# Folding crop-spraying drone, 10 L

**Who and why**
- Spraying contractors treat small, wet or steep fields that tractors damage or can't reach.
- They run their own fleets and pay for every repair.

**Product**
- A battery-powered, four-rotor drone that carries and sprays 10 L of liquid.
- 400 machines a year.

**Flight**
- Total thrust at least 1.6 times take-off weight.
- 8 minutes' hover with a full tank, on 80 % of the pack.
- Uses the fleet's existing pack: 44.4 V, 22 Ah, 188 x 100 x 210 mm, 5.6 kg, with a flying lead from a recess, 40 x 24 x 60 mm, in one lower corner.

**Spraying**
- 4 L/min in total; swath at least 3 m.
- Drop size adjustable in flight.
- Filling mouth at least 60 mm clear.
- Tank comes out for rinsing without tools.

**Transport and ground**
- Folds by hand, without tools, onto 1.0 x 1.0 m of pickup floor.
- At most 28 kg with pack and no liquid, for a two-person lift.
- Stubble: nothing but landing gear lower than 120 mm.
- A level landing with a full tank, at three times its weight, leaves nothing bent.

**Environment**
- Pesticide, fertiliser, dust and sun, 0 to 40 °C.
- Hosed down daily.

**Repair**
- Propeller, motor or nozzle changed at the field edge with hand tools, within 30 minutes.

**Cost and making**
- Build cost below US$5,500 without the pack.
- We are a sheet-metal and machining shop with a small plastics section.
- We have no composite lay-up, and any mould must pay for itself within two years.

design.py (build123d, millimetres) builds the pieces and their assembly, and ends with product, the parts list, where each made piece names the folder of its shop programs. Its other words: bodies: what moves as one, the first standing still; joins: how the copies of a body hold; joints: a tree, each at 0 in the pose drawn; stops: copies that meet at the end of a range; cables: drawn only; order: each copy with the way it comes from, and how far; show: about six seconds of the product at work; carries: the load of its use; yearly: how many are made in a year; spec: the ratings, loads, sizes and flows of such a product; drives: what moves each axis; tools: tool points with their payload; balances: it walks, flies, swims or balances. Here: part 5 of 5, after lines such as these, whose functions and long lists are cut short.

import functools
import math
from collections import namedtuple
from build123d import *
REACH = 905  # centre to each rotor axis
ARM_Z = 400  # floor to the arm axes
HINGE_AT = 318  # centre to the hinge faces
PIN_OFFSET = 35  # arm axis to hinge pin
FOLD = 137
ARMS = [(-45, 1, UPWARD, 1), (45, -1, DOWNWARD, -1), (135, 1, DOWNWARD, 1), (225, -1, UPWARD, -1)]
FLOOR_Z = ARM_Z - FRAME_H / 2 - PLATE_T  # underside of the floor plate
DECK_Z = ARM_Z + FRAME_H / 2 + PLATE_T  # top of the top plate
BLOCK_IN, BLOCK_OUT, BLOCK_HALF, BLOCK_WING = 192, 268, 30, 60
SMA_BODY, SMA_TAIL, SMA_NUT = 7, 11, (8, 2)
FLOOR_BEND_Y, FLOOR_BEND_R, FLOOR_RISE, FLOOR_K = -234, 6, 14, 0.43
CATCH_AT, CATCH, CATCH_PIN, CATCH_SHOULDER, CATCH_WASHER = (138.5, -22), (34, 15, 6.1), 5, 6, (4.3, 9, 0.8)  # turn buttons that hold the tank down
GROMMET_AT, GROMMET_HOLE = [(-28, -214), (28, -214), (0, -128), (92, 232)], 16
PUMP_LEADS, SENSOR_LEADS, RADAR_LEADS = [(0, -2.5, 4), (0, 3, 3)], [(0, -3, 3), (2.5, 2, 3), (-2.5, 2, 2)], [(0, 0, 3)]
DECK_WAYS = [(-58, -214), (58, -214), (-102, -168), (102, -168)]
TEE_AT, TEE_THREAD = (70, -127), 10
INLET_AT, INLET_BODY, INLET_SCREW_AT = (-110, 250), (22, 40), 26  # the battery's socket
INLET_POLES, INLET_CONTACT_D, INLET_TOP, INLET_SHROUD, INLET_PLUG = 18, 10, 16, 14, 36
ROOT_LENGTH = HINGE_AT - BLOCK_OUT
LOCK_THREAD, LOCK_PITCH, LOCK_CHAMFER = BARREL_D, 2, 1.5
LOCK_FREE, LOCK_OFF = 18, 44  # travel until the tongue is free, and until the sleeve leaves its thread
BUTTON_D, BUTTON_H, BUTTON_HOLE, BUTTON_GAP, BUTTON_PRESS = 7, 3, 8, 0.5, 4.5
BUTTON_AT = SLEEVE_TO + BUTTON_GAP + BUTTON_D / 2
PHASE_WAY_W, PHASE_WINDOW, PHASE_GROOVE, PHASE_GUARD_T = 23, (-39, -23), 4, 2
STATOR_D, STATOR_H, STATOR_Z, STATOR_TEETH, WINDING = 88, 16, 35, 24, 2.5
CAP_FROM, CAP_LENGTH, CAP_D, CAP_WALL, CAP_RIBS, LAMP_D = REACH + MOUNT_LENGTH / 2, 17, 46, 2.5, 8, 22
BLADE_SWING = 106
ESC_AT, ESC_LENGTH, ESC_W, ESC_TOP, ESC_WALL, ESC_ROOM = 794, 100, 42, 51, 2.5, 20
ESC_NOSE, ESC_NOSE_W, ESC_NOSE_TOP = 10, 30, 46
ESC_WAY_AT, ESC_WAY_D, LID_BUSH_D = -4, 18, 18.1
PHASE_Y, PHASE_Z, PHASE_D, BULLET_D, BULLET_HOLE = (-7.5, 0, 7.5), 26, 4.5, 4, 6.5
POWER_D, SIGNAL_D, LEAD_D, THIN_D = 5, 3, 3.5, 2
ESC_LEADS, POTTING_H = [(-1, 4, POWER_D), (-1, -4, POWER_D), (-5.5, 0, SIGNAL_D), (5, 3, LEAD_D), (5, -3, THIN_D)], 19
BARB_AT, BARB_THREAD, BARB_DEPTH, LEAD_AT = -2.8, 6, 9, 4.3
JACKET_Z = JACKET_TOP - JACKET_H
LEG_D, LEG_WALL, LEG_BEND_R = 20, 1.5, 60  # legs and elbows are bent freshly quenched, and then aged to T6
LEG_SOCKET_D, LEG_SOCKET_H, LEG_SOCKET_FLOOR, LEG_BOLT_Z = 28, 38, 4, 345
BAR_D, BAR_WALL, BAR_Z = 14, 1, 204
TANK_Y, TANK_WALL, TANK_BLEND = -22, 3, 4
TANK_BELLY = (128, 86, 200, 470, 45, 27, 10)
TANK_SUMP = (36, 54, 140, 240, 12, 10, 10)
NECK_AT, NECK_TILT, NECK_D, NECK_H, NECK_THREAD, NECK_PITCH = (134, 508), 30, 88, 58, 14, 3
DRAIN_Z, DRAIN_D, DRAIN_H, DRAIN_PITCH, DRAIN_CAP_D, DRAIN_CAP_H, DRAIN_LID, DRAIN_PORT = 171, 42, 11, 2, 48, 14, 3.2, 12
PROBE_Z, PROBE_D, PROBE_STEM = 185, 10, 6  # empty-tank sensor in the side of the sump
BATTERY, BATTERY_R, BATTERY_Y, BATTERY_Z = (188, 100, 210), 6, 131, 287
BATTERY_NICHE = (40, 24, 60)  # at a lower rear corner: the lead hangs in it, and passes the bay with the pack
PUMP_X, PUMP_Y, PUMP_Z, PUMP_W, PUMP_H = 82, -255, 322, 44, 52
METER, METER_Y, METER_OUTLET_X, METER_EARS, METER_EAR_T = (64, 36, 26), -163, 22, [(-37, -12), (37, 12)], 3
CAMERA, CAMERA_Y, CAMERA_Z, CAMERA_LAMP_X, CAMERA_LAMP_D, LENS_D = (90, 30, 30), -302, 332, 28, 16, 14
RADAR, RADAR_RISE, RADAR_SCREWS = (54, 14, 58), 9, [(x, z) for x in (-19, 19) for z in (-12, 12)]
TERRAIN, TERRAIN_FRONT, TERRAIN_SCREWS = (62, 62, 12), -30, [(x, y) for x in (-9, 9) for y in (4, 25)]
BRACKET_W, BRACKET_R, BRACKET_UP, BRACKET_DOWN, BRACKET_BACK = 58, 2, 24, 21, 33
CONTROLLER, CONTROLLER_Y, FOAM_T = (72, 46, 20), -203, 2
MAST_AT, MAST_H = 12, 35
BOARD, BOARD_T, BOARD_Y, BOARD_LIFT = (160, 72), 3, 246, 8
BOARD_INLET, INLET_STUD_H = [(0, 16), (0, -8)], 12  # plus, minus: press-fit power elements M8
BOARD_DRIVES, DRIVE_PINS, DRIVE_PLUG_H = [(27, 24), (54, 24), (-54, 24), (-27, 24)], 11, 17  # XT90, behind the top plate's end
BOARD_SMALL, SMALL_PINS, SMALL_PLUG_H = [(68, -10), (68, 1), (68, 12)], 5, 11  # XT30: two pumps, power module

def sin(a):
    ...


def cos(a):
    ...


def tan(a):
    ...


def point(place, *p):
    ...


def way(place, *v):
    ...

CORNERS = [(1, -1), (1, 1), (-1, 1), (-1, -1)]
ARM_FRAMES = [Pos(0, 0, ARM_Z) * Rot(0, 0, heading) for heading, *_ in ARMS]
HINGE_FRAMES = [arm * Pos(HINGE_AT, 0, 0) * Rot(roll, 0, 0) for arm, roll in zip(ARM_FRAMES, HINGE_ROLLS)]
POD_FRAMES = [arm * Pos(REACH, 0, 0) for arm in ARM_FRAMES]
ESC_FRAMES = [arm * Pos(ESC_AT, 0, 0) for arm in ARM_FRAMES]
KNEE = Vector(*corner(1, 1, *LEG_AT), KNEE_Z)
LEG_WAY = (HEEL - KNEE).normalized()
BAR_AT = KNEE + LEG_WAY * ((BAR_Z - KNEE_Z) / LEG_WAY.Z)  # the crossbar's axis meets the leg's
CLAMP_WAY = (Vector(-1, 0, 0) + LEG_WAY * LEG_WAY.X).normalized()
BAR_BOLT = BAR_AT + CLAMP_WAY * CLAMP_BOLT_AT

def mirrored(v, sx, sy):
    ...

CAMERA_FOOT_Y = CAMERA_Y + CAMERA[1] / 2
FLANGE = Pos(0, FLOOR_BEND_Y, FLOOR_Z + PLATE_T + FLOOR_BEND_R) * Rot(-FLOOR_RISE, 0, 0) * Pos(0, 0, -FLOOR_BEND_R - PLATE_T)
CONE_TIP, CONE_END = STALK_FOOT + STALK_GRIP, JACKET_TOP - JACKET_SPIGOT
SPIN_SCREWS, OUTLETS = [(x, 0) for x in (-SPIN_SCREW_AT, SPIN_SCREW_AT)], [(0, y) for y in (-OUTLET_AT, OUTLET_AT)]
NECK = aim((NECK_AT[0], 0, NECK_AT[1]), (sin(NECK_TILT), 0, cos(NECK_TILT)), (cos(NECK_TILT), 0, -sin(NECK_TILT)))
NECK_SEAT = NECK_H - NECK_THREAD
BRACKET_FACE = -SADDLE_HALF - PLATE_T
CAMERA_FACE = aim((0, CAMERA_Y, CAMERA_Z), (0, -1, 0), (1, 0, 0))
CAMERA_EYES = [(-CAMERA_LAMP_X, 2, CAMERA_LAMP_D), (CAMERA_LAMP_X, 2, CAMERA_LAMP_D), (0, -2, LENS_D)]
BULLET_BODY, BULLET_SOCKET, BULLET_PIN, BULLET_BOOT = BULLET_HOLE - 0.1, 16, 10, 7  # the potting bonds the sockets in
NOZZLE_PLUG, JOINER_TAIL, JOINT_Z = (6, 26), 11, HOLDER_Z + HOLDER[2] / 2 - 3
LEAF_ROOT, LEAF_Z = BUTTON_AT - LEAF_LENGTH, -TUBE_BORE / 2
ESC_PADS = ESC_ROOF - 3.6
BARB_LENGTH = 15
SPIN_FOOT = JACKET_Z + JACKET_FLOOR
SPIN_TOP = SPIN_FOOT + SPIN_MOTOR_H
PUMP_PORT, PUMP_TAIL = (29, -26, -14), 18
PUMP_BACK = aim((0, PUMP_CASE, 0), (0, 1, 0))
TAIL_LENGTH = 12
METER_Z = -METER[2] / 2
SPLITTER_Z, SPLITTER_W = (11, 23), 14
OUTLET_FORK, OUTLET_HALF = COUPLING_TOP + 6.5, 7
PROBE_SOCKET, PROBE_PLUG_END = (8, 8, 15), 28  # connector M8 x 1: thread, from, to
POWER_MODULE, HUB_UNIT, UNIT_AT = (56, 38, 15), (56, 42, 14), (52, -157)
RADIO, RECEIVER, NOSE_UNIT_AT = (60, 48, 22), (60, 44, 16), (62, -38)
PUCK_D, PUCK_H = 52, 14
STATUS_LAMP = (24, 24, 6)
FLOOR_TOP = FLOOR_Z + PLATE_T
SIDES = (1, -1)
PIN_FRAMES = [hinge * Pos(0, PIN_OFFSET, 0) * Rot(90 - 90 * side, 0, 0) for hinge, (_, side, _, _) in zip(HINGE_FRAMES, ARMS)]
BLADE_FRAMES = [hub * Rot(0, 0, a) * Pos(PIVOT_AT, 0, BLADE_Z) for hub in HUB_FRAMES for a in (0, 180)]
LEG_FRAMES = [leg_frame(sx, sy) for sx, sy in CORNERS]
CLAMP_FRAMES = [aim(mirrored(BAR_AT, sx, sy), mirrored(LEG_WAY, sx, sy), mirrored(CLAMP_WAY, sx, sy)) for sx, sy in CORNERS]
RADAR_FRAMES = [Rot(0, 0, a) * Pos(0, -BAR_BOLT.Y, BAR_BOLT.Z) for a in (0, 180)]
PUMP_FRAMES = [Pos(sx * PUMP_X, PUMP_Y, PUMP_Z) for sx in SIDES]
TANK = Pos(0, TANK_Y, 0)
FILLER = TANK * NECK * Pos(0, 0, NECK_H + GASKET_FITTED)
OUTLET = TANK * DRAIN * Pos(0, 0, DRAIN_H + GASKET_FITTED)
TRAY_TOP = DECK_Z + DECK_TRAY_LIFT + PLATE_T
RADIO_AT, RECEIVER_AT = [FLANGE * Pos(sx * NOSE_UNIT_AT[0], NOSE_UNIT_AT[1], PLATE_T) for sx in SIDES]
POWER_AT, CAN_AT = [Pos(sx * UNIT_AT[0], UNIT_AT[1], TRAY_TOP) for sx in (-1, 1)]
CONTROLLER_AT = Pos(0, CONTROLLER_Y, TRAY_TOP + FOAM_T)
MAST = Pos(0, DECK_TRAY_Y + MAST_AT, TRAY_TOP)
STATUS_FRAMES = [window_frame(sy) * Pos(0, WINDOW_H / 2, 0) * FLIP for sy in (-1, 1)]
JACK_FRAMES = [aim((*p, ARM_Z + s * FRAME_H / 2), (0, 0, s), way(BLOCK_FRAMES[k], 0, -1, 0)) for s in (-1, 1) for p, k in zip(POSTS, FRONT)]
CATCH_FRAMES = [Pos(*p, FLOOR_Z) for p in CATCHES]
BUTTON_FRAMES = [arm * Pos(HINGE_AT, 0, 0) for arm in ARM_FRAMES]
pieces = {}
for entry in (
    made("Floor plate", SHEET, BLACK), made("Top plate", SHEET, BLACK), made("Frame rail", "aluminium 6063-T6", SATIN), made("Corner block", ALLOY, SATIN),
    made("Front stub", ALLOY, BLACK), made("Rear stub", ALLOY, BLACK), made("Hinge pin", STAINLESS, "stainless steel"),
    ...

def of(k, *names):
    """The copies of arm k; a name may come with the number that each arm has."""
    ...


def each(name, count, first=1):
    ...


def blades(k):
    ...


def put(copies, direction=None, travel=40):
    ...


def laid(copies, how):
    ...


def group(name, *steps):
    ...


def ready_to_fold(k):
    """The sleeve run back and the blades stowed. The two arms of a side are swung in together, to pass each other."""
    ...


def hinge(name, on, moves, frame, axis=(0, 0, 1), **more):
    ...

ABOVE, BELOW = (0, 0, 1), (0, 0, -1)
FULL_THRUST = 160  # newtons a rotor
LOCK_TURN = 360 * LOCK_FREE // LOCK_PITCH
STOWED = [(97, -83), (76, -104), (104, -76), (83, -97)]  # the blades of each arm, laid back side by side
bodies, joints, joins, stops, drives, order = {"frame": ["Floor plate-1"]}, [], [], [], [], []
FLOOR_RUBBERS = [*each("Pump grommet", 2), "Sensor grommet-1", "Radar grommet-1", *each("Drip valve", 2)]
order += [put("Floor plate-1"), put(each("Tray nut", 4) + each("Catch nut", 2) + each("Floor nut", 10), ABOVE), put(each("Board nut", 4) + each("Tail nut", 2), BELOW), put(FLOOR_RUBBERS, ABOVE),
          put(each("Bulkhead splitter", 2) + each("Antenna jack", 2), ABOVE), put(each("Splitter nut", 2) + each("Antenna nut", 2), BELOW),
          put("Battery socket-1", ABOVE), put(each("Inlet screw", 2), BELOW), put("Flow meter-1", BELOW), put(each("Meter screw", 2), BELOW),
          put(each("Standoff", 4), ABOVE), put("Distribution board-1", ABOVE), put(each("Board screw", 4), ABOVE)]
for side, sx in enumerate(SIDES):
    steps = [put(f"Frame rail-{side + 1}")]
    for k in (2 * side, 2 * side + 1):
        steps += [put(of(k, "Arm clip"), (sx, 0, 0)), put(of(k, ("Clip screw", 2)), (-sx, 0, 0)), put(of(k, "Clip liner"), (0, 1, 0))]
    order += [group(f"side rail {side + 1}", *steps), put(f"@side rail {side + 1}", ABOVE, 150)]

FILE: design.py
order += [put(each("Corner block", 4), ABOVE, 80), put(each("Corner seal", 4), ABOVE, 80),
          put(each("Frame rail", 2, 3), ABOVE, 80), put(each("Rail screw", 12), BELOW), put(each("Floor screw", 12), BELOW),
          group("deck", put("Top plate-1"), put(each("Deck nut", 12) + each("Antenna jack", 2, 3), BELOW), put(each("Antenna nut", 2, 3) + each("Grommet", 4), ABOVE),
                put(each("Tank pad", 4) + each("Strap loop", 2), ABOVE), put(each("Loop screw", 4), ABOVE)), put("@deck", ABOVE, 150),
          put(each("Rail screw", 12, 13), ABOVE), put(each("Deck screw", 16), ABOVE), put(["Tank guide-1", "Battery guide-1"], ABOVE, 80), put("Battery tray-1", BELOW), put(each("Tray screw", 4), BELOW),
          put(each("Leg socket", 4), BELOW), put(each("Leg socket screw", 4), BELOW, 60)]
for side in range(2):  # each side of the gear is bonded in a jig, and goes up into its sockets whole
    steps = [put(of(side, "Skid"))]
    for k in (2 * side, 2 * side + 1):
        down = mirrored(LEG_WAY, *CORNERS[k])
        steps += [group(f"foot {k + 1}", put(of(k, "Elbow")), {"put": of(k, "Boot"), "along": f"Elbow-{k + 1}"}), put(f"@foot {k + 1}", (0, CORNERS[k][1], 0), 70),
                  group(f"leg {k + 1}", put(of(k, "Leg")), put(of(k, "Leg clamp"), down, 200)), put(f"@leg {k + 1}", -down, 60)]
        joins += [[*of(k, "Elbow", "Leg"), "glue"], [*of(k, "Elbow"), *of(side, "Skid"), "glue"], [*of(k, "Boot", "Elbow"), "glue"], [*of(k, "Leg clamp", "Leg"), "clamp"]]
    order += [group(f"gear {side + 1}", *steps), put(f"@gear {side + 1}", BELOW)]
for k in range(4):
    across = way(LEG_FRAMES[k], 0, 1, 0)
    order += [put(of(k, "Leg bolt"), across), put(of(k, "Leg nut"), -across, 12)]
for k, sy in enumerate((-1, 1)):
    saddles, plugs = of(k, ("Bar saddle", 2)), of(k, ("Bar plug", 2))
    joins += [[plug, *of(k, "Crossbar"), "glue"] for plug in plugs]
    order += [group(f"crossbar {k + 1}", put(of(k, "Crossbar")), put(plugs[0], (sy, 0, 0)), put(plugs[1], (-sy, 0, 0)), put(saddles[0], (sy, 0, 0), 150), put(saddles[1], (-sy, 0, 0), 150)),
              put(f"@crossbar {k + 1}", Vector(0, sy * LEG_WAY.Y, LEG_WAY.Z).normalized())]
for k in range(4):
    across = way(CLAMP_FRAMES[k], 0, 1, 0)
    order += [put(of(k, "Clamp bolt"), across), put(of(k, "Clamp nut"), -across, 12), put(of(k, "Pinch screw"), across)]
order += [group("terrain radar", put("Radar bracket-1"), put("Terrain radar-1", BELOW), put(each("Terrain screw", 4), ABOVE)), put("@terrain radar", (0, -1, 0), 60), put("Radar bracket-2", (0, 1, 0), 60)]
for k, sy in enumerate((-1, 1)):
    order += [put(of(k, "Obstacle radar"), (0, sy, 0)), put(of(k, ("Saddle screw", 4)), (0, -sy, 0))]
order += [laid(each("Leg tie", 2) + each("Bar tie", 2), "tied"), put(each("Pump post", 8), BELOW)]
joins += [[f"{tie}-{k + 1}", tube, "tie"] for k in range(2) for tie, tube in (("Leg tie", f"Leg-{k + 1}"), ("Bar tie", f"Crossbar-{k + 1}"))]
for k in range(2):
    order += [group(f"pump {k + 1}", put(of(k, "Pump", "Pump rotor")), put(of(k, "Pump plate"), ABOVE), put(of(k, ("Pump screw", 4)), ABOVE)), put(f"@pump {k + 1}", BELOW)]
order += [put(each("Pump post screw", 8), BELOW)]

# ---------------------------------------------------------------- the four arms
for k, (heading, side, up, sense) in enumerate(ARMS):
    n, arm, pod = k + 1, ARM_FRAMES[k], POD_FRAMES[k]
    out, across, pole, pin_way = way(arm, 1, 0, 0), way(arm, 0, 1, 0), way(HINGE_FRAMES[k], 0, 0, 1), way(PIN_FRAMES[k], 0, 0, 1)
    one = lambda name: of(k, name)[0]
    bushes, outers, inners = of(k, ("Hinge bush", 2)), of(k, ("Bearing outer ring", 2)), of(k, ("Bearing inner ring", 2))
    shims, root_screws, socket_screws = of(k, ("Blade shim", 4)), of(k, ("Root screw", 4)), of(k, ("Socket screw", 2))

    bodies[f"arm {n}"] = of(k, "Arm tube", "Button spring", "Hinge socket", ("Hinge bush", 2), ("Socket screw", 2), "Motor mount", ("Mount screw", 2), "Mount pin screw", "Motor base", ("Base stud", 4),
                            ("Base nut", 4), ("Bearing outer ring", 2), "Bearing spacer", "Stator", "End cap", ("End cap screw", 2), "Arm lamp", "Controller case", "Rotor controller", "Potting",
                            "Controller lid", "Controller strap", "Lid bush", ("Phase socket", 3), ("Phase plug", 3), ("Strap screw", 4), "Nozzle holder", ("Holder screw", 4), "Stalk screw",
                            "Hose joiner", "Nozzle plug", "Nozzle barb", "Nozzle stalk", "Nozzle cone", ("Cone screw", 3), "Jacket seal", "Motor seal", "Nozzle jacket",
                            "Nozzle motor", "Nozzle guard", ("Guard screw", 2))
    bodies[f"sleeve {n}"], bodies[f"button {n}"] = of(k, "Lock sleeve"), of(k, "Lock button")
    bodies[f"rotor {n}"] = of(k, "Motor bell", "Magnet ring", "Motor shaft", ("Bearing inner ring", 2), "Shaft spacer", "Shaft washer", "Shaft screw", "Propeller hub", ("Hub screw", 4), "Hub plate",
                              ("Blade bush", 2), ("Blade washer", 2), ("Blade shim", 4), ("Blade spring", 4), ("Bolt washer", 2), ("Blade bolt", 2))
    bodies[f"disc {n}"] = of(k, "Spray disc", "Nozzle rotor", "Disc nut")

    joints += [hinge(f"fold {n}", "frame", f"arm {n}", HINGE_FRAMES[k] * Pos(0, PIN_OFFSET, 0), range=[0, FOLD], holds_by=[one("Lock sleeve"), one("Hinge root")],
                     after=ready_to_fold(k)),
               {**hinge(f"lock {n}", f"arm {n}", f"sleeve {n}", HINGE_FRAMES[k], (1, 0, 0), range=[0, 360 * LOCK_OFF // LOCK_PITCH]), "type": "screw", "pitch": LOCK_PITCH, "comes_out": True,
                "holds_by": [one("Lock button"), one("Lock sleeve")], "after": {f"button {n}": BUTTON_PRESS}},
               hinge(f"button {n}", f"arm {n}", f"button {n}", BUTTON_FRAMES[k] * Pos(LEAF_ROOT, 0, LEAF_Z), (0, -1, 0), range=[0, BUTTON_PRESS], flexes=one("Button spring")),
               hinge(f"rotor {n}", f"arm {n}", f"rotor {n}", pod * Pos(0, 0, STATOR_Z), (0, 0, sense)),
               hinge(f"disc {n}", f"arm {n}", f"disc {n}", pod * Pos(0, 0, SPIN_FOOT))]
    for i, letter in enumerate("ab"):
        name = f"blade {n}{letter}"
        bodies[name] = [blades(k)[i], of(k, ("Blade sleeve", 2))[i]]
        joins.append([*bodies[name], "overmould"])
        joints.append(hinge(name, f"rotor {n}", name, BLADE_FRAMES[2 * k + i], range=[-BLADE_SWING, BLADE_SWING], holds_by=[shims[2 * i], bodies[name][1]]))
        stops += [{"joint": name, "at": at, "between": [blades(k)[i], one("Propeller hub")]} for at in (-BLADE_SWING, BLADE_SWING)]
    stops += [{"joint": f"fold {n}", "at": 0, "between": [one("Hinge socket"), one("Hinge root")]}, {"joint": f"fold {n}", "at": FOLD, "between": [one("Arm tube"), one("Clip liner")]}]
    drives += [{"joint": f"rotor {n}", "by": of(k, "Stator", "Magnet ring"), "rated": 3.5, "peak": 7, "speed": 26400},
               {"joint": f"disc {n}", "by": of(k, "Nozzle motor", "Nozzle rotor"), "rated": 0.04, "peak": 0.08, "speed": 54000}]
    joins += [[one(a), one(b), how] for a, b, how in (
        ("Stub", "Corner block", "glue"), ("Stub", "Hinge root", "glue"), ("Arm tube", "Hinge socket", "glue"), ("Clip liner", "Arm clip", "glue"),
        ("Motor mount", "Arm tube", "clamp"), ("Controller strap", "Arm tube", "clamp"), ("Arm lamp", "End cap", "glue"),
        ("Stator", "Motor base", "press"), ("Magnet ring", "Motor bell", "press"), ("Motor shaft", "Motor bell", "press"), ("Rotor controller", "Controller case", "glue"),
        ("Lid bush", "Controller lid", "press"), ("Potting", "Controller case", "glue"), ("Button spring", "Arm tube", "clamp"), ("Corner seal", "Corner block", "glue"))]
    joins += [[b, one("Hinge socket"), "press"] for b in bushes] + [[r, one("Motor base"), "press"] for r in outers] + [[r, one("Motor shaft"), "press"] for r in inners]
    joins += [[stud, one("Motor base"), "press"] for stud in of(k, ("Base stud", 4))]
    joins += [join for socket, plug in zip(of(k, ("Phase socket", 3)), of(k, ("Phase plug", 3))) for join in ([socket, one("Controller case"), "glue"], [plug, socket, "press"])]

    order += [
        put(one("Stub"), out, 120), put(of(k, ("Stub screw", 2))[0], ABOVE), put(of(k, ("Stub screw", 2))[1], BELOW),
        put(one("Hinge root"), out, 60), put(root_screws[0::2], pole), put(root_screws[1::2], -pole),
        group(f"bell {n}", put(one("Motor bell")), put(one("Magnet ring"), BELOW), put(one("Motor shaft"), ABOVE, 50)),
        group(f"motor {n}", put(one("Motor base")), put(of(k, ("Base stud", 4)), ABOVE), put([outers[0], inners[0]], BELOW), put(one("Bearing spacer"), BELOW), put(one("Shaft spacer"), BELOW),
              put([outers[1], inners[1]], BELOW), put(one("Stator"), ABOVE), put(f"@bell {n}", ABOVE, 50), put(one("Shaft washer"), BELOW), put(one("Shaft screw"), BELOW)),
        # The stalk is screwed on over the loose ends of hose and lead; the finished nozzle slides into its holder without turning.
        group(f"nozzle {n}", put(one("Nozzle jacket")), put(of(k, "Nozzle motor", "Nozzle rotor"), ABOVE, 60), put(one("Nozzle guard"), BELOW), put(of(k, ("Guard screw", 2)), BELOW),
              put(one("Spray disc"), BELOW), put(one("Disc nut"), BELOW), put(of(k, "Jacket seal", "Motor seal"), ABOVE), put(one("Nozzle cone"), ABOVE), put(of(k, ("Cone screw", 3)), ABOVE),
              put(one("Nozzle barb"), ABOVE), put(one("Nozzle stalk"), ABOVE), put(one("Hose joiner"), ABOVE), put(one("Nozzle plug"), ABOVE)),
        group(f"lid {n}", put(one("Controller lid")), put(one("Lid bush"), ABOVE)),
        group(f"controller {n}", put(one("Controller case")), put(one("Rotor controller"), BELOW), *[put(socket, out) for socket in of(k, ("Phase socket", 3))], laid(of(k, "Potting"), "poured"), put(f"@lid {n}", BELOW)),
        group(f"end cap {n}", put(one("End cap")), put(one("Arm lamp"), -out)),
        group(f"tube {n}", put(one("Arm tube")), {"put": of(k, "Button spring", "Lock button"), "path": [[0, 0, BUTTON_H + 2], list(out * -110)]}),
        group(f"arm {n}", put(one("Hinge socket")), put(bushes[0], pin_way), put(bushes[1], -pin_way), put(f"@tube {n}", out, 80), put(socket_screws[0], pole), put(socket_screws[1], -pole),
              {**put(one("Lock sleeve"), out, 650), "aside": {one("Lock button"): [0, 0, BUTTON_H]}}, put(f"@controller {n}", ABOVE), put(one("Controller strap"), BELOW, 50), put(of(k, ("Strap screw", 4)), ABOVE),
              put(one("Motor mount"), out, 120), put(one("Mount pin screw"), -across), put(of(k, ("Mount screw", 2)), -across), put(f"@end cap {n}", out), put(of(k, ("End cap screw", 2)), out),
              put(of(k, ("Phase plug", 3)), out, 12), put(f"@motor {n}", ABOVE), put(of(k, ("Base nut", 4)), BELOW),
              put(one("Nozzle holder"), BELOW), put(of(k, ("Holder screw", 4)), BELOW), put(f"@nozzle {n}", BELOW), put(one("Stalk screw"), across)),
        put(f"@arm {n}", out, 60), put(one("Hinge pin"), pin_way, 60), put(one("Hinge nut"), -pin_way, 15)]

# ---------------------------------------------------------------- pumps, avionics, covers, tank, battery, propellers
for k in range(2):
    bodies[f"pump {k + 1}"] = of(k, "Pump rotor")
    joints.append(hinge(f"pump {k + 1}", "frame", f"pump {k + 1}", PUMP_FRAMES[k] * PUMP_BACK))
    drives.append({"joint": f"pump {k + 1}", "by": of(k, "Pump", "Pump rotor"), "rated": 0.15, "peak": 0.3, "speed": 21600})
FILLER_TURN = 360 * NECK_THREAD // NECK_PITCH
bodies["filler cap"] = ["Filler cap-1", "Filler gasket-1", "Vent valve-1"]

joints.append({**hinge("filler cap", "frame", "filler cap", FILLER, range=[0, FILLER_TURN]), "type": "screw", "pitch": NECK_PITCH, "comes_out": True})
# To rinse the tank, the tee and the sensor's plug are drawn and both catches get a quarter turn; the strainer comes out with the outlet cap.
bodies["outlet cap"] = ["Outlet cap-1", "Outlet gasket-1", "Tank coupling-1", "Coupling seal-1", "Outlet tee-1", "Strainer-1"]
joints.append({**hinge("outlet cap", "frame", "outlet cap", OUTLET, range=[0, 360 * DRAIN_H // DRAIN_PITCH]), "type": "screw", "pitch": DRAIN_PITCH, "comes_out": True})
for k, at in enumerate(CATCH_FRAMES):
    bodies[f"catch {k + 1}"] = of(k, "Tank catch")
    joints.append(hinge(f"catch {k + 1}", "frame", f"catch {k + 1}", at * Pos(0, 0, -CATCH[2] / 2), holds_by=of(k, "Catch spring", "Tank catch")))

floor_way, filler_way = way(FLANGE, 0, 0, 1), way(FILLER, 0, 0, 1)
order += [
    group("camera", put("Camera housing-1"), put(each("Camera insert", 2), floor_way), put(each("Camera lamp", 2) + ["Camera-1"], (0, -1, 0))),
    put("@camera", (0, -cos(FLOOR_RISE), sin(FLOOR_RISE)), 80), put(each("Camera screw", 2), floor_way), put(["Radio-1", "RTK receiver-1"], floor_way),
    put(each("Standoff", 4, 5), ABOVE), group("tray", put("Avionics tray-1"), put("Mast nut-1", BELOW)), put("@tray", ABOVE), put(each("Standoff screw", 4), ABOVE),
    put(["Controller pad-1", "Power module-1", "CAN hub-1", "Compass mast-1"], ABOVE), put("Flight controller-1", ABOVE), put("Compass-1", ABOVE),
    put(each("Antenna post", 2), ABOVE), put(each("Whip antenna", 2), BELOW, 12), put([f"{end} {plate} gasket-1" for end in ("Nose", "Tail") for plate in ("deck", "floor")], ABOVE),
    group("nose", put("Nose canopy-1"), put("Window-1", (0, -1, 0)), put("Status lamp-1", (0, 1, 0), 15)), put("@nose", ABOVE, 150),
    group("tail", put("Tail cover-1"), put("Window-2", (0, 1, 0)), put("Status lamp-2", (0, -1, 0), 15)), put("@tail", ABOVE, 150), put(each("Cover screw", 6), ABOVE, 70),
    put(each("Nose screw", 2), -floor_way),
    group("outlet", put("Outlet cap-1"), put("Coupling seal-1", (0, -1, 0)), put("Tank coupling-1", (0, -1, 0)), put(["Strainer-1", "Outlet gasket-1"], (0, 1, 0), 60)),
    group("filler cap", put("Filler cap-1"), put("Vent valve-1", filler_way), put("Filler gasket-1", -filler_way)),
    group("tank", put("Tank-1"), put("Filler neck-1", filler_way), put("Outlet neck-1", (0, -1, 0)), put("@outlet", (0, -1, 0), 60), put("@filler cap", filler_way), put("Sensor bush-1", (1, 0, 0)), put("Level sensor-1", (1, 0, 0))), put("@tank", ABOVE, 450),
    put("Outlet tee-1", (0, -1, 0), 15), put("Sensor plug-1", (1, 0, 0), 15),
    *[step for k, sx in enumerate(SIDES) for step in (group(f"catch {k + 1}", put(of(k, "Tank catch")), put(of(k, "Catch washer"), ABOVE)), put(f"@catch {k + 1}", (sx, 0, 0), 20))],
    put(each("Catch spring", 2), BELOW), put(each("Catch screw", 2), BELOW),
    put("Battery pad-1", ABOVE, 250), put("Battery-1", ABOVE, 250), laid(["Battery strap-1"], "threaded"), put("Battery plug-1", BELOW, 25)]
for k in range(4):
    shims, springs = of(k, ("Blade shim", 4)), of(k, ("Blade spring", 4))
    order += [group(f"moulded {blade}", put(sleeve), put(blade, ABOVE)) for blade, sleeve in zip(blades(k), of(k, ("Blade sleeve", 2)))]
    order += [put(step, ABOVE) for step in (of(k, "Propeller hub"), of(k, ("Hub screw", 4)), of(k, ("Blade bush", 2)), of(k, ("Blade washer", 2)), *[f"@moulded {blade}" for blade in blades(k)],
                                            shims[0::2], springs[0::2], springs[1::2], shims[1::2], of(k, "Hub plate"), of(k, ("Bolt washer", 2)), of(k, ("Blade bolt", 2)))]

joins += [[nut, "Floor plate-1", "press"] for nut in each("Tray nut", 4) + each("Catch nut", 2) + each("Floor nut", 10) + each("Board nut", 4) + each("Tail nut", 2)]
joins += [[nut, "Top plate-1", "press"] for nut in each("Deck nut", 12)] + [["Mast nut-1", "Avionics tray-1", "press"]]
joins += [[g, "Floor plate-1", "snap"] for g in FLOOR_RUBBERS] + [[g, "Top plate-1", "snap"] for g in each("Grommet", 4)]
joins += [[f"{bay} guide-1", plate, "glue"] for bay in ("Tank", "Battery") for plate in ("Top plate-1", "Floor plate-1")] + [["Battery strap-1", loop, "tie"] for loop in each("Strap loop", 2)]
joins += [[f"{end} {side} gasket-1", f"{plate} plate-1", "glue"] for end in ("Nose", "Tail") for side, plate in (("deck", "Top"), ("floor", "Floor"))]
joins += [[p, "Top plate-1", "glue"] for p in each("Tank pad", 4)] + [["Tank-1", p, "rests"] for p in each("Tank pad", 4)]
# The inserts are set with heat, the tank's necks are spin-welded, and the bullet plugs hold by their sprung contacts
joins += [[i, "Camera housing-1", "press"] for i in each("Camera insert", 2)] + [[e, "Camera housing-1", "glue"] for e in each("Camera lamp", 2) + ["Camera-1"]]
joins += [[s, f"Crossbar-{i // 2 + 1}", "clamp"] for i, s in enumerate(each("Bar saddle", 4))]
joins += [[f"{a}-1", f"{b}-1", how] for a, b, how in (
    ("Controller pad", "Avionics tray", "glue"), ("Flight controller", "Controller pad", "glue"), ("Power module", "Avionics tray", "glue"), ("CAN hub", "Avionics tray", "glue"),
    ("Radio", "Floor plate", "glue"), ("RTK receiver", "Floor plate", "glue"), ("Filler neck", "Tank", "weld"), ("Outlet neck", "Tank", "weld"),
    ("Sensor bush", "Tank", "snap"), ("Level sensor", "Sensor bush", "press"), ("Window", "Nose canopy", "glue"), ("Status lamp", "Window", "glue"),
    ("Vent valve", "Filler cap", "snap"), ("Filler gasket", "Filler cap", "press"), ("Outlet gasket", "Outlet cap", "press"),
    ("Battery pad", "Battery tray", "glue"), ("Battery", "Battery pad", "rests"), ("Outlet tee", "Tank coupling", "snap"), ("Battery plug", "Battery socket", "snap"))]
joins += [["Window-2", "Tail cover-1", "glue"], ["Status lamp-2", "Window-2", "glue"]]

# ---------------------------------------------------------------- cables and hoses
# Rails
#   44.4 V (50.4 V full), battery, 110 A in loaded hover, 260 A peak: battery lead and latched anti-spark plug (180 A, 350 A peak), 16 mm2 silicone,
#   to two press-fit power elements M8 (300 A each) on the distribution board, whose copper carries the peak.
#     Rotor controllers 1 to 4, 27 A each in hover and 64 A peak: a pair of 6 mm2 leads from an XT90 socket (45 A, 90 A peak), through stub, hinge and tube.
#     Pumps 1 and 2, 1.4 A each: a 3 A fuse, an XT30 socket and a two-core lead.  Power module, 1 A: the same.
#   48 V 2 A and 12 V 0.2 A, outlets of each rotor controller: its nozzle motor (own driver, in-line plug in the holder) and its arm lamp.
#   12 V 5 A, power module, by way of the CAN hub: radio with its fan, RTK receiver, camera and its lamps, three radars.
#   5 V 3 A, power module: flight controller, and from it compass and front status lamp; flow meter, level sensor and rear status lamp by way of the hub.
# Signals
#   Rotor motors, 32 A in hover and 81 A peak: three 4 mm2 silicone leads with bullet plugs (100 A) to their controller, which senses the rotor's angle; there is no encoder or brake.
#   Rotor, disc and lamp commands: one CAN lead an arm from the flight controller.  Pump speeds: one lead each from the hub.
#   Radio and RTK receiver: two coaxial leads each, to SMA bulkhead jacks in the plates.
#   There is no stop button: the transmitter disarms the drives, and the battery plug isolates them.
# Gaskets, guides and grommets shut the room between the plates and under the covers; the rotor controllers are potted.
# Suction hose is 11 x 8 on 8 mm tails, and all pressure hose 8 x 6 on 6 mm tails. Each end has an ear clip, which is left out
RED_LEAD, BLACK_LEAD, HOSE = "#b01818 rubber", "black rubber", "#d8d8d8 plastic"
MAIN_D, FEED_D, HOSE_D, SUCTION_D = 7.5, 4, 8, 11
SLACK_R, SLACK_STEP, SLACK_TURNS = 13.5, 22, 4  # a loose twist in each arm tube pays out the 65 mm that folding takes
BEND_DIAMETERS = 3.3
cables = []


def on(body, place, *points):
    return [(body, point(place, *p)) for p in points]


def fixed(*points):
    return [("frame", Vector(p)) for p in points]


def lay(d, finish, *runs):
    """A cable along straight runs, with each corner rounded."""
    stops = [stop for run in runs for stop in run]
    ways = [(b - a).normalized() for (_, a), (_, b) in zip(stops, stops[1:])]
    through = [(*stops[0], ways[0])]
    for (body, at), before, after in zip(stops[1:], ways, ways[1:]):
        cut = BEND_DIAMETERS * d * tan(before.get_angle(after) / 2)
        through += [(body, at - before * cut, before), (body, at + after * cut, after)] if cut > 1 else [(body, at, after)]
    through.append((*stops[-1], ways[-1]))
    cables.append({"d": d, "finish": finish, "through": [[body, [round(v, 1) for v in at], [round(v, 3) for v in along]] for body, at, along in through]})


# Ways through the frame: round the ends of the cross rails, past the corner blocks, and between tank and side rails.
GAP_X, GAP_Y, LANE_X, LANE_Y, DUCT_X, DUCT_Y, MOUTH_AT = 124, 192, 104, 170, 141, 82, 170
BOARD_TOP = FLOOR_TOP + BOARD_LIFT + BOARD_T


def end_way(sx, sy, z):
    """From beyond a cross rail in toward the middle."""
    return fixed((sx * GAP_X, sy * (GAP_Y + 32), z), (sx * GAP_X, sy * GAP_Y, z), (sx * LANE_X, sy * LANE_Y, z))


def duct(sx, sy, z):
    """Along a side of the tank, from the end sy to the other."""
    return fixed((sx * LANE_X, sy * (DUCT_Y + 54), z), (sx * DUCT_X, sy * DUCT_Y, z), (sx * DUCT_X, -sy * DUCT_Y, z))


def from_board(x, y, high, z):
    return fixed((x, BOARD_Y + y, BOARD_TOP + high), (x, BOARD_Y + y, z))


def through_hinge(k, start, y, z):
    """Along arm k from the frame's inside, through stub and hinge, and round the twist."""
    x, steps, phase = HINGE_AT + BUTTON_AT, 4 * SLACK_TURNS, 90 * round(math.atan2(z, y) / (math.pi / 2))
    twist = [(x + SLACK_STEP * i, SLACK_R * cos(phase + 90 * i), SLACK_R * sin(phase + 90 * i)) for i in range(1, steps)]
    return on("frame", ARM_FRAMES[k], (start, y, z), (HINGE_AT - ROOT_LENGTH, y, z)) + on(f"arm {k + 1}", ARM_FRAMES[k], (x, y, z), *twist, (x + SLACK_STEP * steps, y, z))


def down_through(place, high, low, dx=0, dy=0):
    return fixed((place[0] + dx, place[1] + dy, high), (place[0] + dx, place[1] + dy, low))


def from_controller(lead, z):
    """Out of the potting, down into the tube."""
    x, y, _ = ESC_LEADS[lead]
    return (ESC_WAY + x, y, ESC_PADS), (ESC_WAY + x, y, z)


ESC_WAY = ESC_AT + ESC_WAY_AT
CONTROLLER_PLUG_Z, HUB_PLUG_Z = CONTROLLER[2] / 2, HUB_UNIT[2] / 2
NEAR = LANE_X / cos(45)  # where a lead from an end of the frame turns back into the arm of that end
for k, (sx, sy) in enumerate(CORNERS):
    arm, name, rear = ARM_FRAMES[k], f"arm {k + 1}", sy > 0
    for pole, finish in ((1, RED_LEAD), (-1, BLACK_LEAD)):
        x, y = BOARD_DRIVES[k]
        z = ARM_Z + 3 * pole + (2 if rear else -10)
        lay(POWER_D, finish, from_board(x + pole * DRIVE_PINS / 2, y, DRIVE_PLUG_H, ARM_Z + 21.5 + 2 * pole), end_way(sx, 1, z), [] if rear else duct(sx, 1, z),
            through_hinge(k, NEAR if rear else MOUTH_AT, 4 * pole, 2), on(name, arm, *from_controller(pole < 0, 2)[::-1]))
    z, dy = ARM_Z + 10, 2.5 * sy
    lay(SIGNAL_D, BLACK_LEAD, on("frame", CONTROLLER_AT, (sx * CONTROLLER[0] / 2, dy - 13, CONTROLLER_PLUG_Z)), down_through(DECK_WAYS[sx > 0], CONTROLLER_AT.position.Z + CONTROLLER_PLUG_Z, z, -2 * sx, dy),
        end_way(sx, -1, z), duct(sx, -1, z) if rear else [], through_hinge(k, MOUTH_AT if rear else NEAR, 0, 9), on(name, arm, *from_controller(2, 6.5)[::-1]))
    z = FLOOR_TOP + SPLITTER_Z[not rear]
    start = [(sx * (TEE_AT[0] + SPLITTER_W / 2 + TAIL_LENGTH), TEE_AT[1], z)] + [(sx * (LANE_X + 8), TEE_AT[1], z), (sx * DUCT_X, -DUCT_Y - 6, z), (sx * DUCT_X, DUCT_Y, z)] * rear
    lay(HOSE_D, HOSE, fixed(*start), through_hinge(k, MOUTH_AT if rear else -TEE_AT[1] / cos(45), 0, -8),
        on(name, arm, (ESC_WAY + 25, 0, -8), (ESC_WAY + 70, 0, 9), (REACH + BARB_AT, 0, 9), (REACH + BARB_AT, 0, JOINT_Z + JOINER_TAIL + 1)))
    lay(HOSE_D, HOSE, on(name, POD_FRAMES[k], (BARB_AT, 0, JOINT_Z - JOINER_TAIL - 1), (BARB_AT, 0, CONE_TIP + BARB_LENGTH)))
    for y in PHASE_Y:
        lay(PHASE_D, BLACK_LEAD, on(name, ESC_FRAMES[k], (ESC_LENGTH / 2 + ESC_NOSE + BULLET_BOOT, y, PHASE_Z)),
            on(name, POD_FRAMES[k], (PHASE_WINDOW[0] + 2.5, y, PHASE_Z), (PHASE_WINDOW[0] + 9, y, STATOR_Z - WINDING - 1)))
    lay(LEAD_D, BLACK_LEAD, on(name, arm, *from_controller(3, 8), (ESC_WAY + 40, 10, 0), (REACH - 22, 10, 0), (REACH + LEAD_AT, 0, -4), (REACH + LEAD_AT, 0, JOINT_Z + NOZZLE_PLUG[1] / 2)))
    lay(LEAD_D, BLACK_LEAD, on(name, POD_FRAMES[k], (LEAD_AT, 0, JOINT_Z - NOZZLE_PLUG[1] / 2), (LEAD_AT, 0, SPIN_TOP)))
    lay(THIN_D, BLACK_LEAD, on(name, arm, *from_controller(4, 8), (ESC_WAY + 40, -10, 4), (REACH + 20, -10, 4), (CAP_FROM + CAP_LENGTH - CAP_WALL - 2, -4, 0)))

# Battery, pumps and power module
for pole, finish, (x, y) in zip((1, -1), (RED_LEAD, BLACK_LEAD), BOARD_INLET):
    plug, rise = Vector(INLET_AT[0], INLET_AT[1] + pole * INLET_POLES / 2, 0), Vector(0, 0, 1)
    niche = Vector((BATTERY_NICHE[0] - BATTERY[0]) / 2 + 5 * pole, BATTERY_Y + (BATTERY[1] - BATTERY_NICHE[1]) / 2, BATTERY_Z)
    lay(MAIN_D, finish, fixed(niche + rise * BATTERY_NICHE[2], niche + rise * 22, plug + rise * (BATTERY_Z + 22), plug + rise * (FLOOR_TOP - INLET_PLUG)))
    loop = DECK_Z + 8
    lay(MAIN_D, finish, fixed(plug + rise * (FLOOR_TOP + INLET_TOP), plug + rise * loop, (x, BOARD_Y + y, loop), (x, BOARD_Y + y, BOARD_TOP + INLET_STUD_H)))
FEED_Z, PUMP_LEAD_Z = ARM_Z + 17, PUMP_Z + 14
for sx, (x, y), way_down in zip(SIDES, BOARD_SMALL, GROMMET_AT[1::-1]):
    lay(FEED_D, BLACK_LEAD, from_board(x, y, SMALL_PLUG_H, FEED_Z + 5), end_way(sx, 1, FEED_Z), duct(sx, 1, FEED_Z), duct(sx, -1, FEED_Z)[:1], end_way(sx, -1, FEED_Z)[::-1],
        down_through(way_down, ARM_Z, PUMP_LEAD_Z, *PUMP_LEADS[0][:2]), fixed((sx * (PUMP_X - PUMP_W / 2), way_down[1] + PUMP_LEADS[0][1], PUMP_LEAD_Z)))
lay(FEED_D, BLACK_LEAD, from_board(*BOARD_SMALL[2], SMALL_PLUG_H, FEED_Z + 12), end_way(-1, 1, FEED_Z + 5), duct(-1, 1, FEED_Z + 5), duct(-1, -1, ARM_Z + 5)[:1],
    down_through(DECK_WAYS[2], ARM_Z + 5, TRAY_TOP + POWER_MODULE[2] / 2), on("frame", POWER_AT, (-POWER_MODULE[0] / 2, 0, POWER_MODULE[2] / 2)))

# Avionics
HUB_X, HUB_Y, SIDE_X = HUB_UNIT[0] / 2, HUB_UNIT[1] / 2, CONTROLLER[0] / 2
lay(SIGNAL_D, BLACK_LEAD, on("frame", POWER_AT, (POWER_MODULE[0] / 2, 12, HUB_PLUG_Z)), on("frame", CAN_AT, (-HUB_X, 12, HUB_PLUG_Z)))
for sx, unit_at, plug in ((-1, POWER_AT, (-4, -POWER_MODULE[1] / 2)), (1, CAN_AT, (-2, -HUB_Y))):
    lay(SIGNAL_D, BLACK_LEAD, on("frame", unit_at, (*plug, HUB_PLUG_Z)), on("frame", CONTROLLER_AT, (sx * UNIT_AT[0] + plug[0], 13, CONTROLLER_PLUG_Z), (sx * SIDE_X, 13, CONTROLLER_PLUG_Z)))
lay(SIGNAL_D, BLACK_LEAD, on("frame", MAST, (-PUCK_D / 2, 0, MAST_H + 4), (-55, -CONTROLLER[1] / 2, MAST_H)), on("frame", CONTROLLER_AT, (-55, 0, CONTROLLER_PLUG_Z), (-SIDE_X, 0, CONTROLLER_PLUG_Z)))
for sx, unit_at, size, post_z in ((1, RADIO_AT, RADIO, -1), (-1, RECEIVER_AT, RECEIVER, 1)):
    plug = lambda x: on("frame", unit_at, (x, size[1] / 2, size[2] / 2), (x, size[1] / 2 + 12, size[2] / 2))
    feed = on("frame", CAN_AT, (6, -HUB_Y, HUB_PLUG_Z)) if sx > 0 else on("frame", CAN_AT, (-HUB_X, -12, HUB_PLUG_Z), (-2 * HUB_X, -16, HUB_PLUG_Z + 16), (-2 * UNIT_AT[0] - 9, -22, HUB_PLUG_Z + 16))
    lay(SIGNAL_D, BLACK_LEAD, feed, down_through(DECK_WAYS[sx > 0], TRAY_TOP + (HUB_PLUG_Z if sx > 0 else 23), ARM_Z - 12, 3 * sx), plug(0)[:1])
    for to in SIDES:  # coaxial leads to the antenna posts and whips
        run = on("frame", JACK_FRAMES[1 + post_z + (to < 0)], (BLOCK_HALF + 14, 0, -SMA_BODY / 2), (SMA_TAIL, 0, -SMA_BODY / 2))
        lay(THIN_D, BLACK_LEAD, plug(18 * to), fixed((to * GAP_X, -GAP_Y - 28, run[0][1].Z)), run)
lay(SIGNAL_D, BLACK_LEAD, on("frame", CAMERA_FACE, (0, -2, -11)), fixed((0, CAMERA_FOOT_Y + 0.5, CAMERA_Z + 8), (0, CAMERA_FOOT_Y, ARM_Z + 2)), on("frame", RADIO_AT, (-RADIO[0] / 2, -10, RADIO[2] / 2)))
for x, z, _ in CAMERA_EYES[:2]:
    lay(THIN_D, BLACK_LEAD, on("frame", CAMERA_FACE, (x, z, -11), (x, z, -21), (x / 7, 2, -21), (x / 9, -2, -11)))
lay(THIN_D, BLACK_LEAD, on("frame", STATUS_FRAMES[0], (0, 0, STATUS_LAMP[2]), (0, 0, 30)), fixed((0, CONTROLLER_Y - 45, TRAY_TOP + 12)), on("frame", CONTROLLER_AT, (0, -CONTROLLER[1] / 2, CONTROLLER_PLUG_Z)))


def from_hub(slot, z):
    """From the CAN hub down through the deck."""
    dx, dy = 3.6 * cos(51 * slot), 3.6 * sin(51 * slot)
    return on("frame", CAN_AT, (HUB_X, 4 * slot - 13, HUB_PLUG_Z)) + down_through(DECK_WAYS[3], TRAY_TOP + HUB_PLUG_Z, z, dx, dy)


def to_radar(sy):
    """Down a leg and along its crossbar."""
    frame, inward = RADAR_FRAMES[sy > 0], CLAMP_WAY * (LEG_D + SIGNAL_D) / 2
    leg_run = [KNEE + Vector(-LEG_SOCKET_D / 2 - 3, 0, 55), KNEE + inward, BAR_AT + inward - LEG_WAY * 24]
    return (fixed(*[mirrored(p, 1, sy) for p in leg_run])
            + on("frame", frame, *[(-sy * x, y, z) for x, y, z in ((BAR_BOLT.X - 22, 0, 9), (RADAR[0], 0, (BAR_D + SIGNAL_D) / 2), (RADAR[0] - 12, BRACKET_FACE - 7, 9), (RADAR[0] / 2, BRACKET_FACE - 7, 9))]))


WAY_DOWN, UNDER = GROMMET_AT[2], FLOOR_Z - 14
lay(SIGNAL_D, BLACK_LEAD, from_hub(0, ARM_Z + 8), down_through(WAY_DOWN, ARM_Z + 8, UNDER, *SENSOR_LEADS[0][:2]), fixed((0, METER_Y + METER[1] / 2, UNDER)))
lay(SIGNAL_D, BLACK_LEAD, from_hub(1, ARM_Z + 12), down_through(WAY_DOWN, ARM_Z + 12, UNDER, *SENSOR_LEADS[1][:2]), fixed((TEE_AT[0], WAY_DOWN[1] + 14, UNDER)), to_radar(-1))
lay(THIN_D, BLACK_LEAD, from_hub(2, ARM_Z + 16), down_through(WAY_DOWN, ARM_Z + 16, UNDER - 15, *SENSOR_LEADS[2][:2]), fixed((20, TANK_Y - TANK_BELLY[1] - 2, UNDER - 50), (40, TANK_Y - TANK_BELLY[1] - 2, PROBE_Z + 8)),
    on("frame", TANK, *[(TANK_SUMP[0] + PROBE_PLUG_END + x, y, PROBE_Z) for x, y in ((14, -30), (14, 0), (0, 0))]))
for slot, sx in zip((3, 4), SIDES):
    way_down = GROMMET_AT[sx > 0]
    lay(SIGNAL_D, BLACK_LEAD, from_hub(slot, ARM_Z - 6), fixed((-LANE_X, -LANE_Y, ARM_Z - 6)) * (sx < 0), end_way(sx, -1, ARM_Z - 6)[1::-1],
        down_through(way_down, ARM_Z - 6, PUMP_LEAD_Z - 8, *PUMP_LEADS[1][:2]), fixed((sx * (PUMP_X - PUMP_W / 2), way_down[1] + PUMP_LEADS[1][1], PUMP_LEAD_Z - 8)))
for slot, z, tail_end in ((5, ARM_Z + 14, down_through(GROMMET_AT[3], ARM_Z, UNDER) + to_radar(1)), (6, ARM_Z + 21, on("frame", STATUS_FRAMES[1], (0, -22, 50), (0, 0, 20), (0, 0, STATUS_LAMP[2])))):
    lay(SIGNAL_D, BLACK_LEAD, from_hub(slot, ARM_Z + 12), duct(1, -1, z), duct(1, 1, z)[:1], end_way(1, 1, z)[::-1], tail_end)
lay(SIGNAL_D, BLACK_LEAD, on("frame", RADAR_FRAMES[0], (-RADAR[0] / 2, BRACKET_FACE - 7, 0), (-RADAR[0] + 10, BRACKET_FACE - 7, 0), (-RADAR[0] + 10, BRACKET_FACE - 7, -BRACKET_DOWN - 6), (-TERRAIN[0] / 2, BRACKET_FACE - 7, -BRACKET_DOWN - 6)))

# Liquid: outlet tee, pump, flow meter, bulkhead splitter; each pump feeds the two nozzles of its side.
for sx, pump_at in zip(SIDES, PUMP_FRAMES):
    port = lambda side, y: (side * PUMP_PORT[0], PUMP_PORT[1] + y, PUMP_PORT[2])
    tee = point(OUTLET, 0, 0, OUTLET_FORK)
    lay(SUCTION_D, HOSE, fixed(tee + Vector(sx * (OUTLET_HALF + TAIL_LENGTH), 0, 0), tee + Vector(58 if sx > 0 else -100, 0, 0)), on("frame", pump_at, port(-1, 66), port(-1, PUMP_TAIL)))
    inlet = Vector(sx * (METER[0] / 2 + TAIL_LENGTH), METER_Y, FLOOR_Z + METER_Z)
    behind = [inlet + Vector(48, 2, 0)] if sx > 0 else [inlet + Vector(-66, 6, -54), inlet + Vector(-62, 2, 0)]  # both pumps are alike, so one's hose goes round its motor
    lay(HOSE_D, HOSE, on("frame", pump_at, port(1, PUMP_TAIL), port(1, 124)), fixed(*behind, inlet))
    outlet, low = Vector(sx * METER_OUTLET_X, METER_Y, FLOOR_Z - METER[2] - TAIL_LENGTH), PUMP_Z - 20
    lay(HOSE_D, HOSE, fixed(outlet, (outlet.X, outlet.Y, low)), down_through((sx * TEE_AT[0], TEE_AT[1]), low, FLOOR_TOP - 8 - TAIL_LENGTH))


def all_arms(**moves):
    return {f"{name} {n}": value for name, value in moves.items() for n in range(1, 5)}


def spraying(turns):
    return {**all_arms(rotor=360 * turns, disc=720 * turns), "pump 1": 360 * turns, "pump 2": 360 * turns}


def blades_at(share):
    return {f"blade {k + 1}{letter}": share * STOWED[k][i] for k in range(4) for i, letter in enumerate("ab")}


product = {
    "name": "Folding four-rotor crop sprayer, 10 L",
    "yearly": 400,
    "pieces": pieces,
    "bodies": bodies,
    "joins": joins,
    "joints": joints,
    "stops": stops,
    "drives": drives,
    "tools": [{"on": "Tank-1", "at": [0, TANK_Y, 340], "payload_kg": 10}],
    "balances": True,
    "cables": cables,
    "order": order,
    "carries": [{"on": ["Tank-1"], "newtons": 100}],
    "show": [
        {"move": spraying(6), "seconds": 3, "steady": True},
        {"move": all_arms(button=BUTTON_PRESS), "seconds": 0.1},
        {"move": {**blades_at(1), **all_arms(lock=LOCK_TURN)}, "seconds": 0.5},
        {"move": all_arms(fold=FOLD), "seconds": 1.2},
        {"move": all_arms(fold=0), "seconds": 1.2},
        {"move": {**blades_at(0), **all_arms(lock=0)}, "seconds": 0.5},
        {"move": all_arms(button=0), "seconds": 0.1},
    ],
    "spec": {"grams": 22000, "volts": 44.4, "loads": [{"on": hub, "newtons": FULL_THRUST, "way": list(ABOVE)} for hub in each("Propeller hub", 4)], "flows": [
        {"of": "water", "bar": 0.04, "bore": 5, "in": list(point(TANK * NECK, 0, 0, NECK_SEAT)), "out": list(point(OUTLET, OUTLET_HALF + TAIL_LENGTH - 1, 0, OUTLET_FORK))},
        {"of": "water", "bar": 1, "bore": 2, "in": list(point(POD_FRAMES[0], BARB_AT, 0, CONE_TIP + BARB_LENGTH - 1)), "out": list(point(POD_FRAMES[0], *OUTLETS[0], JACKET_Z - 1))}]},
}
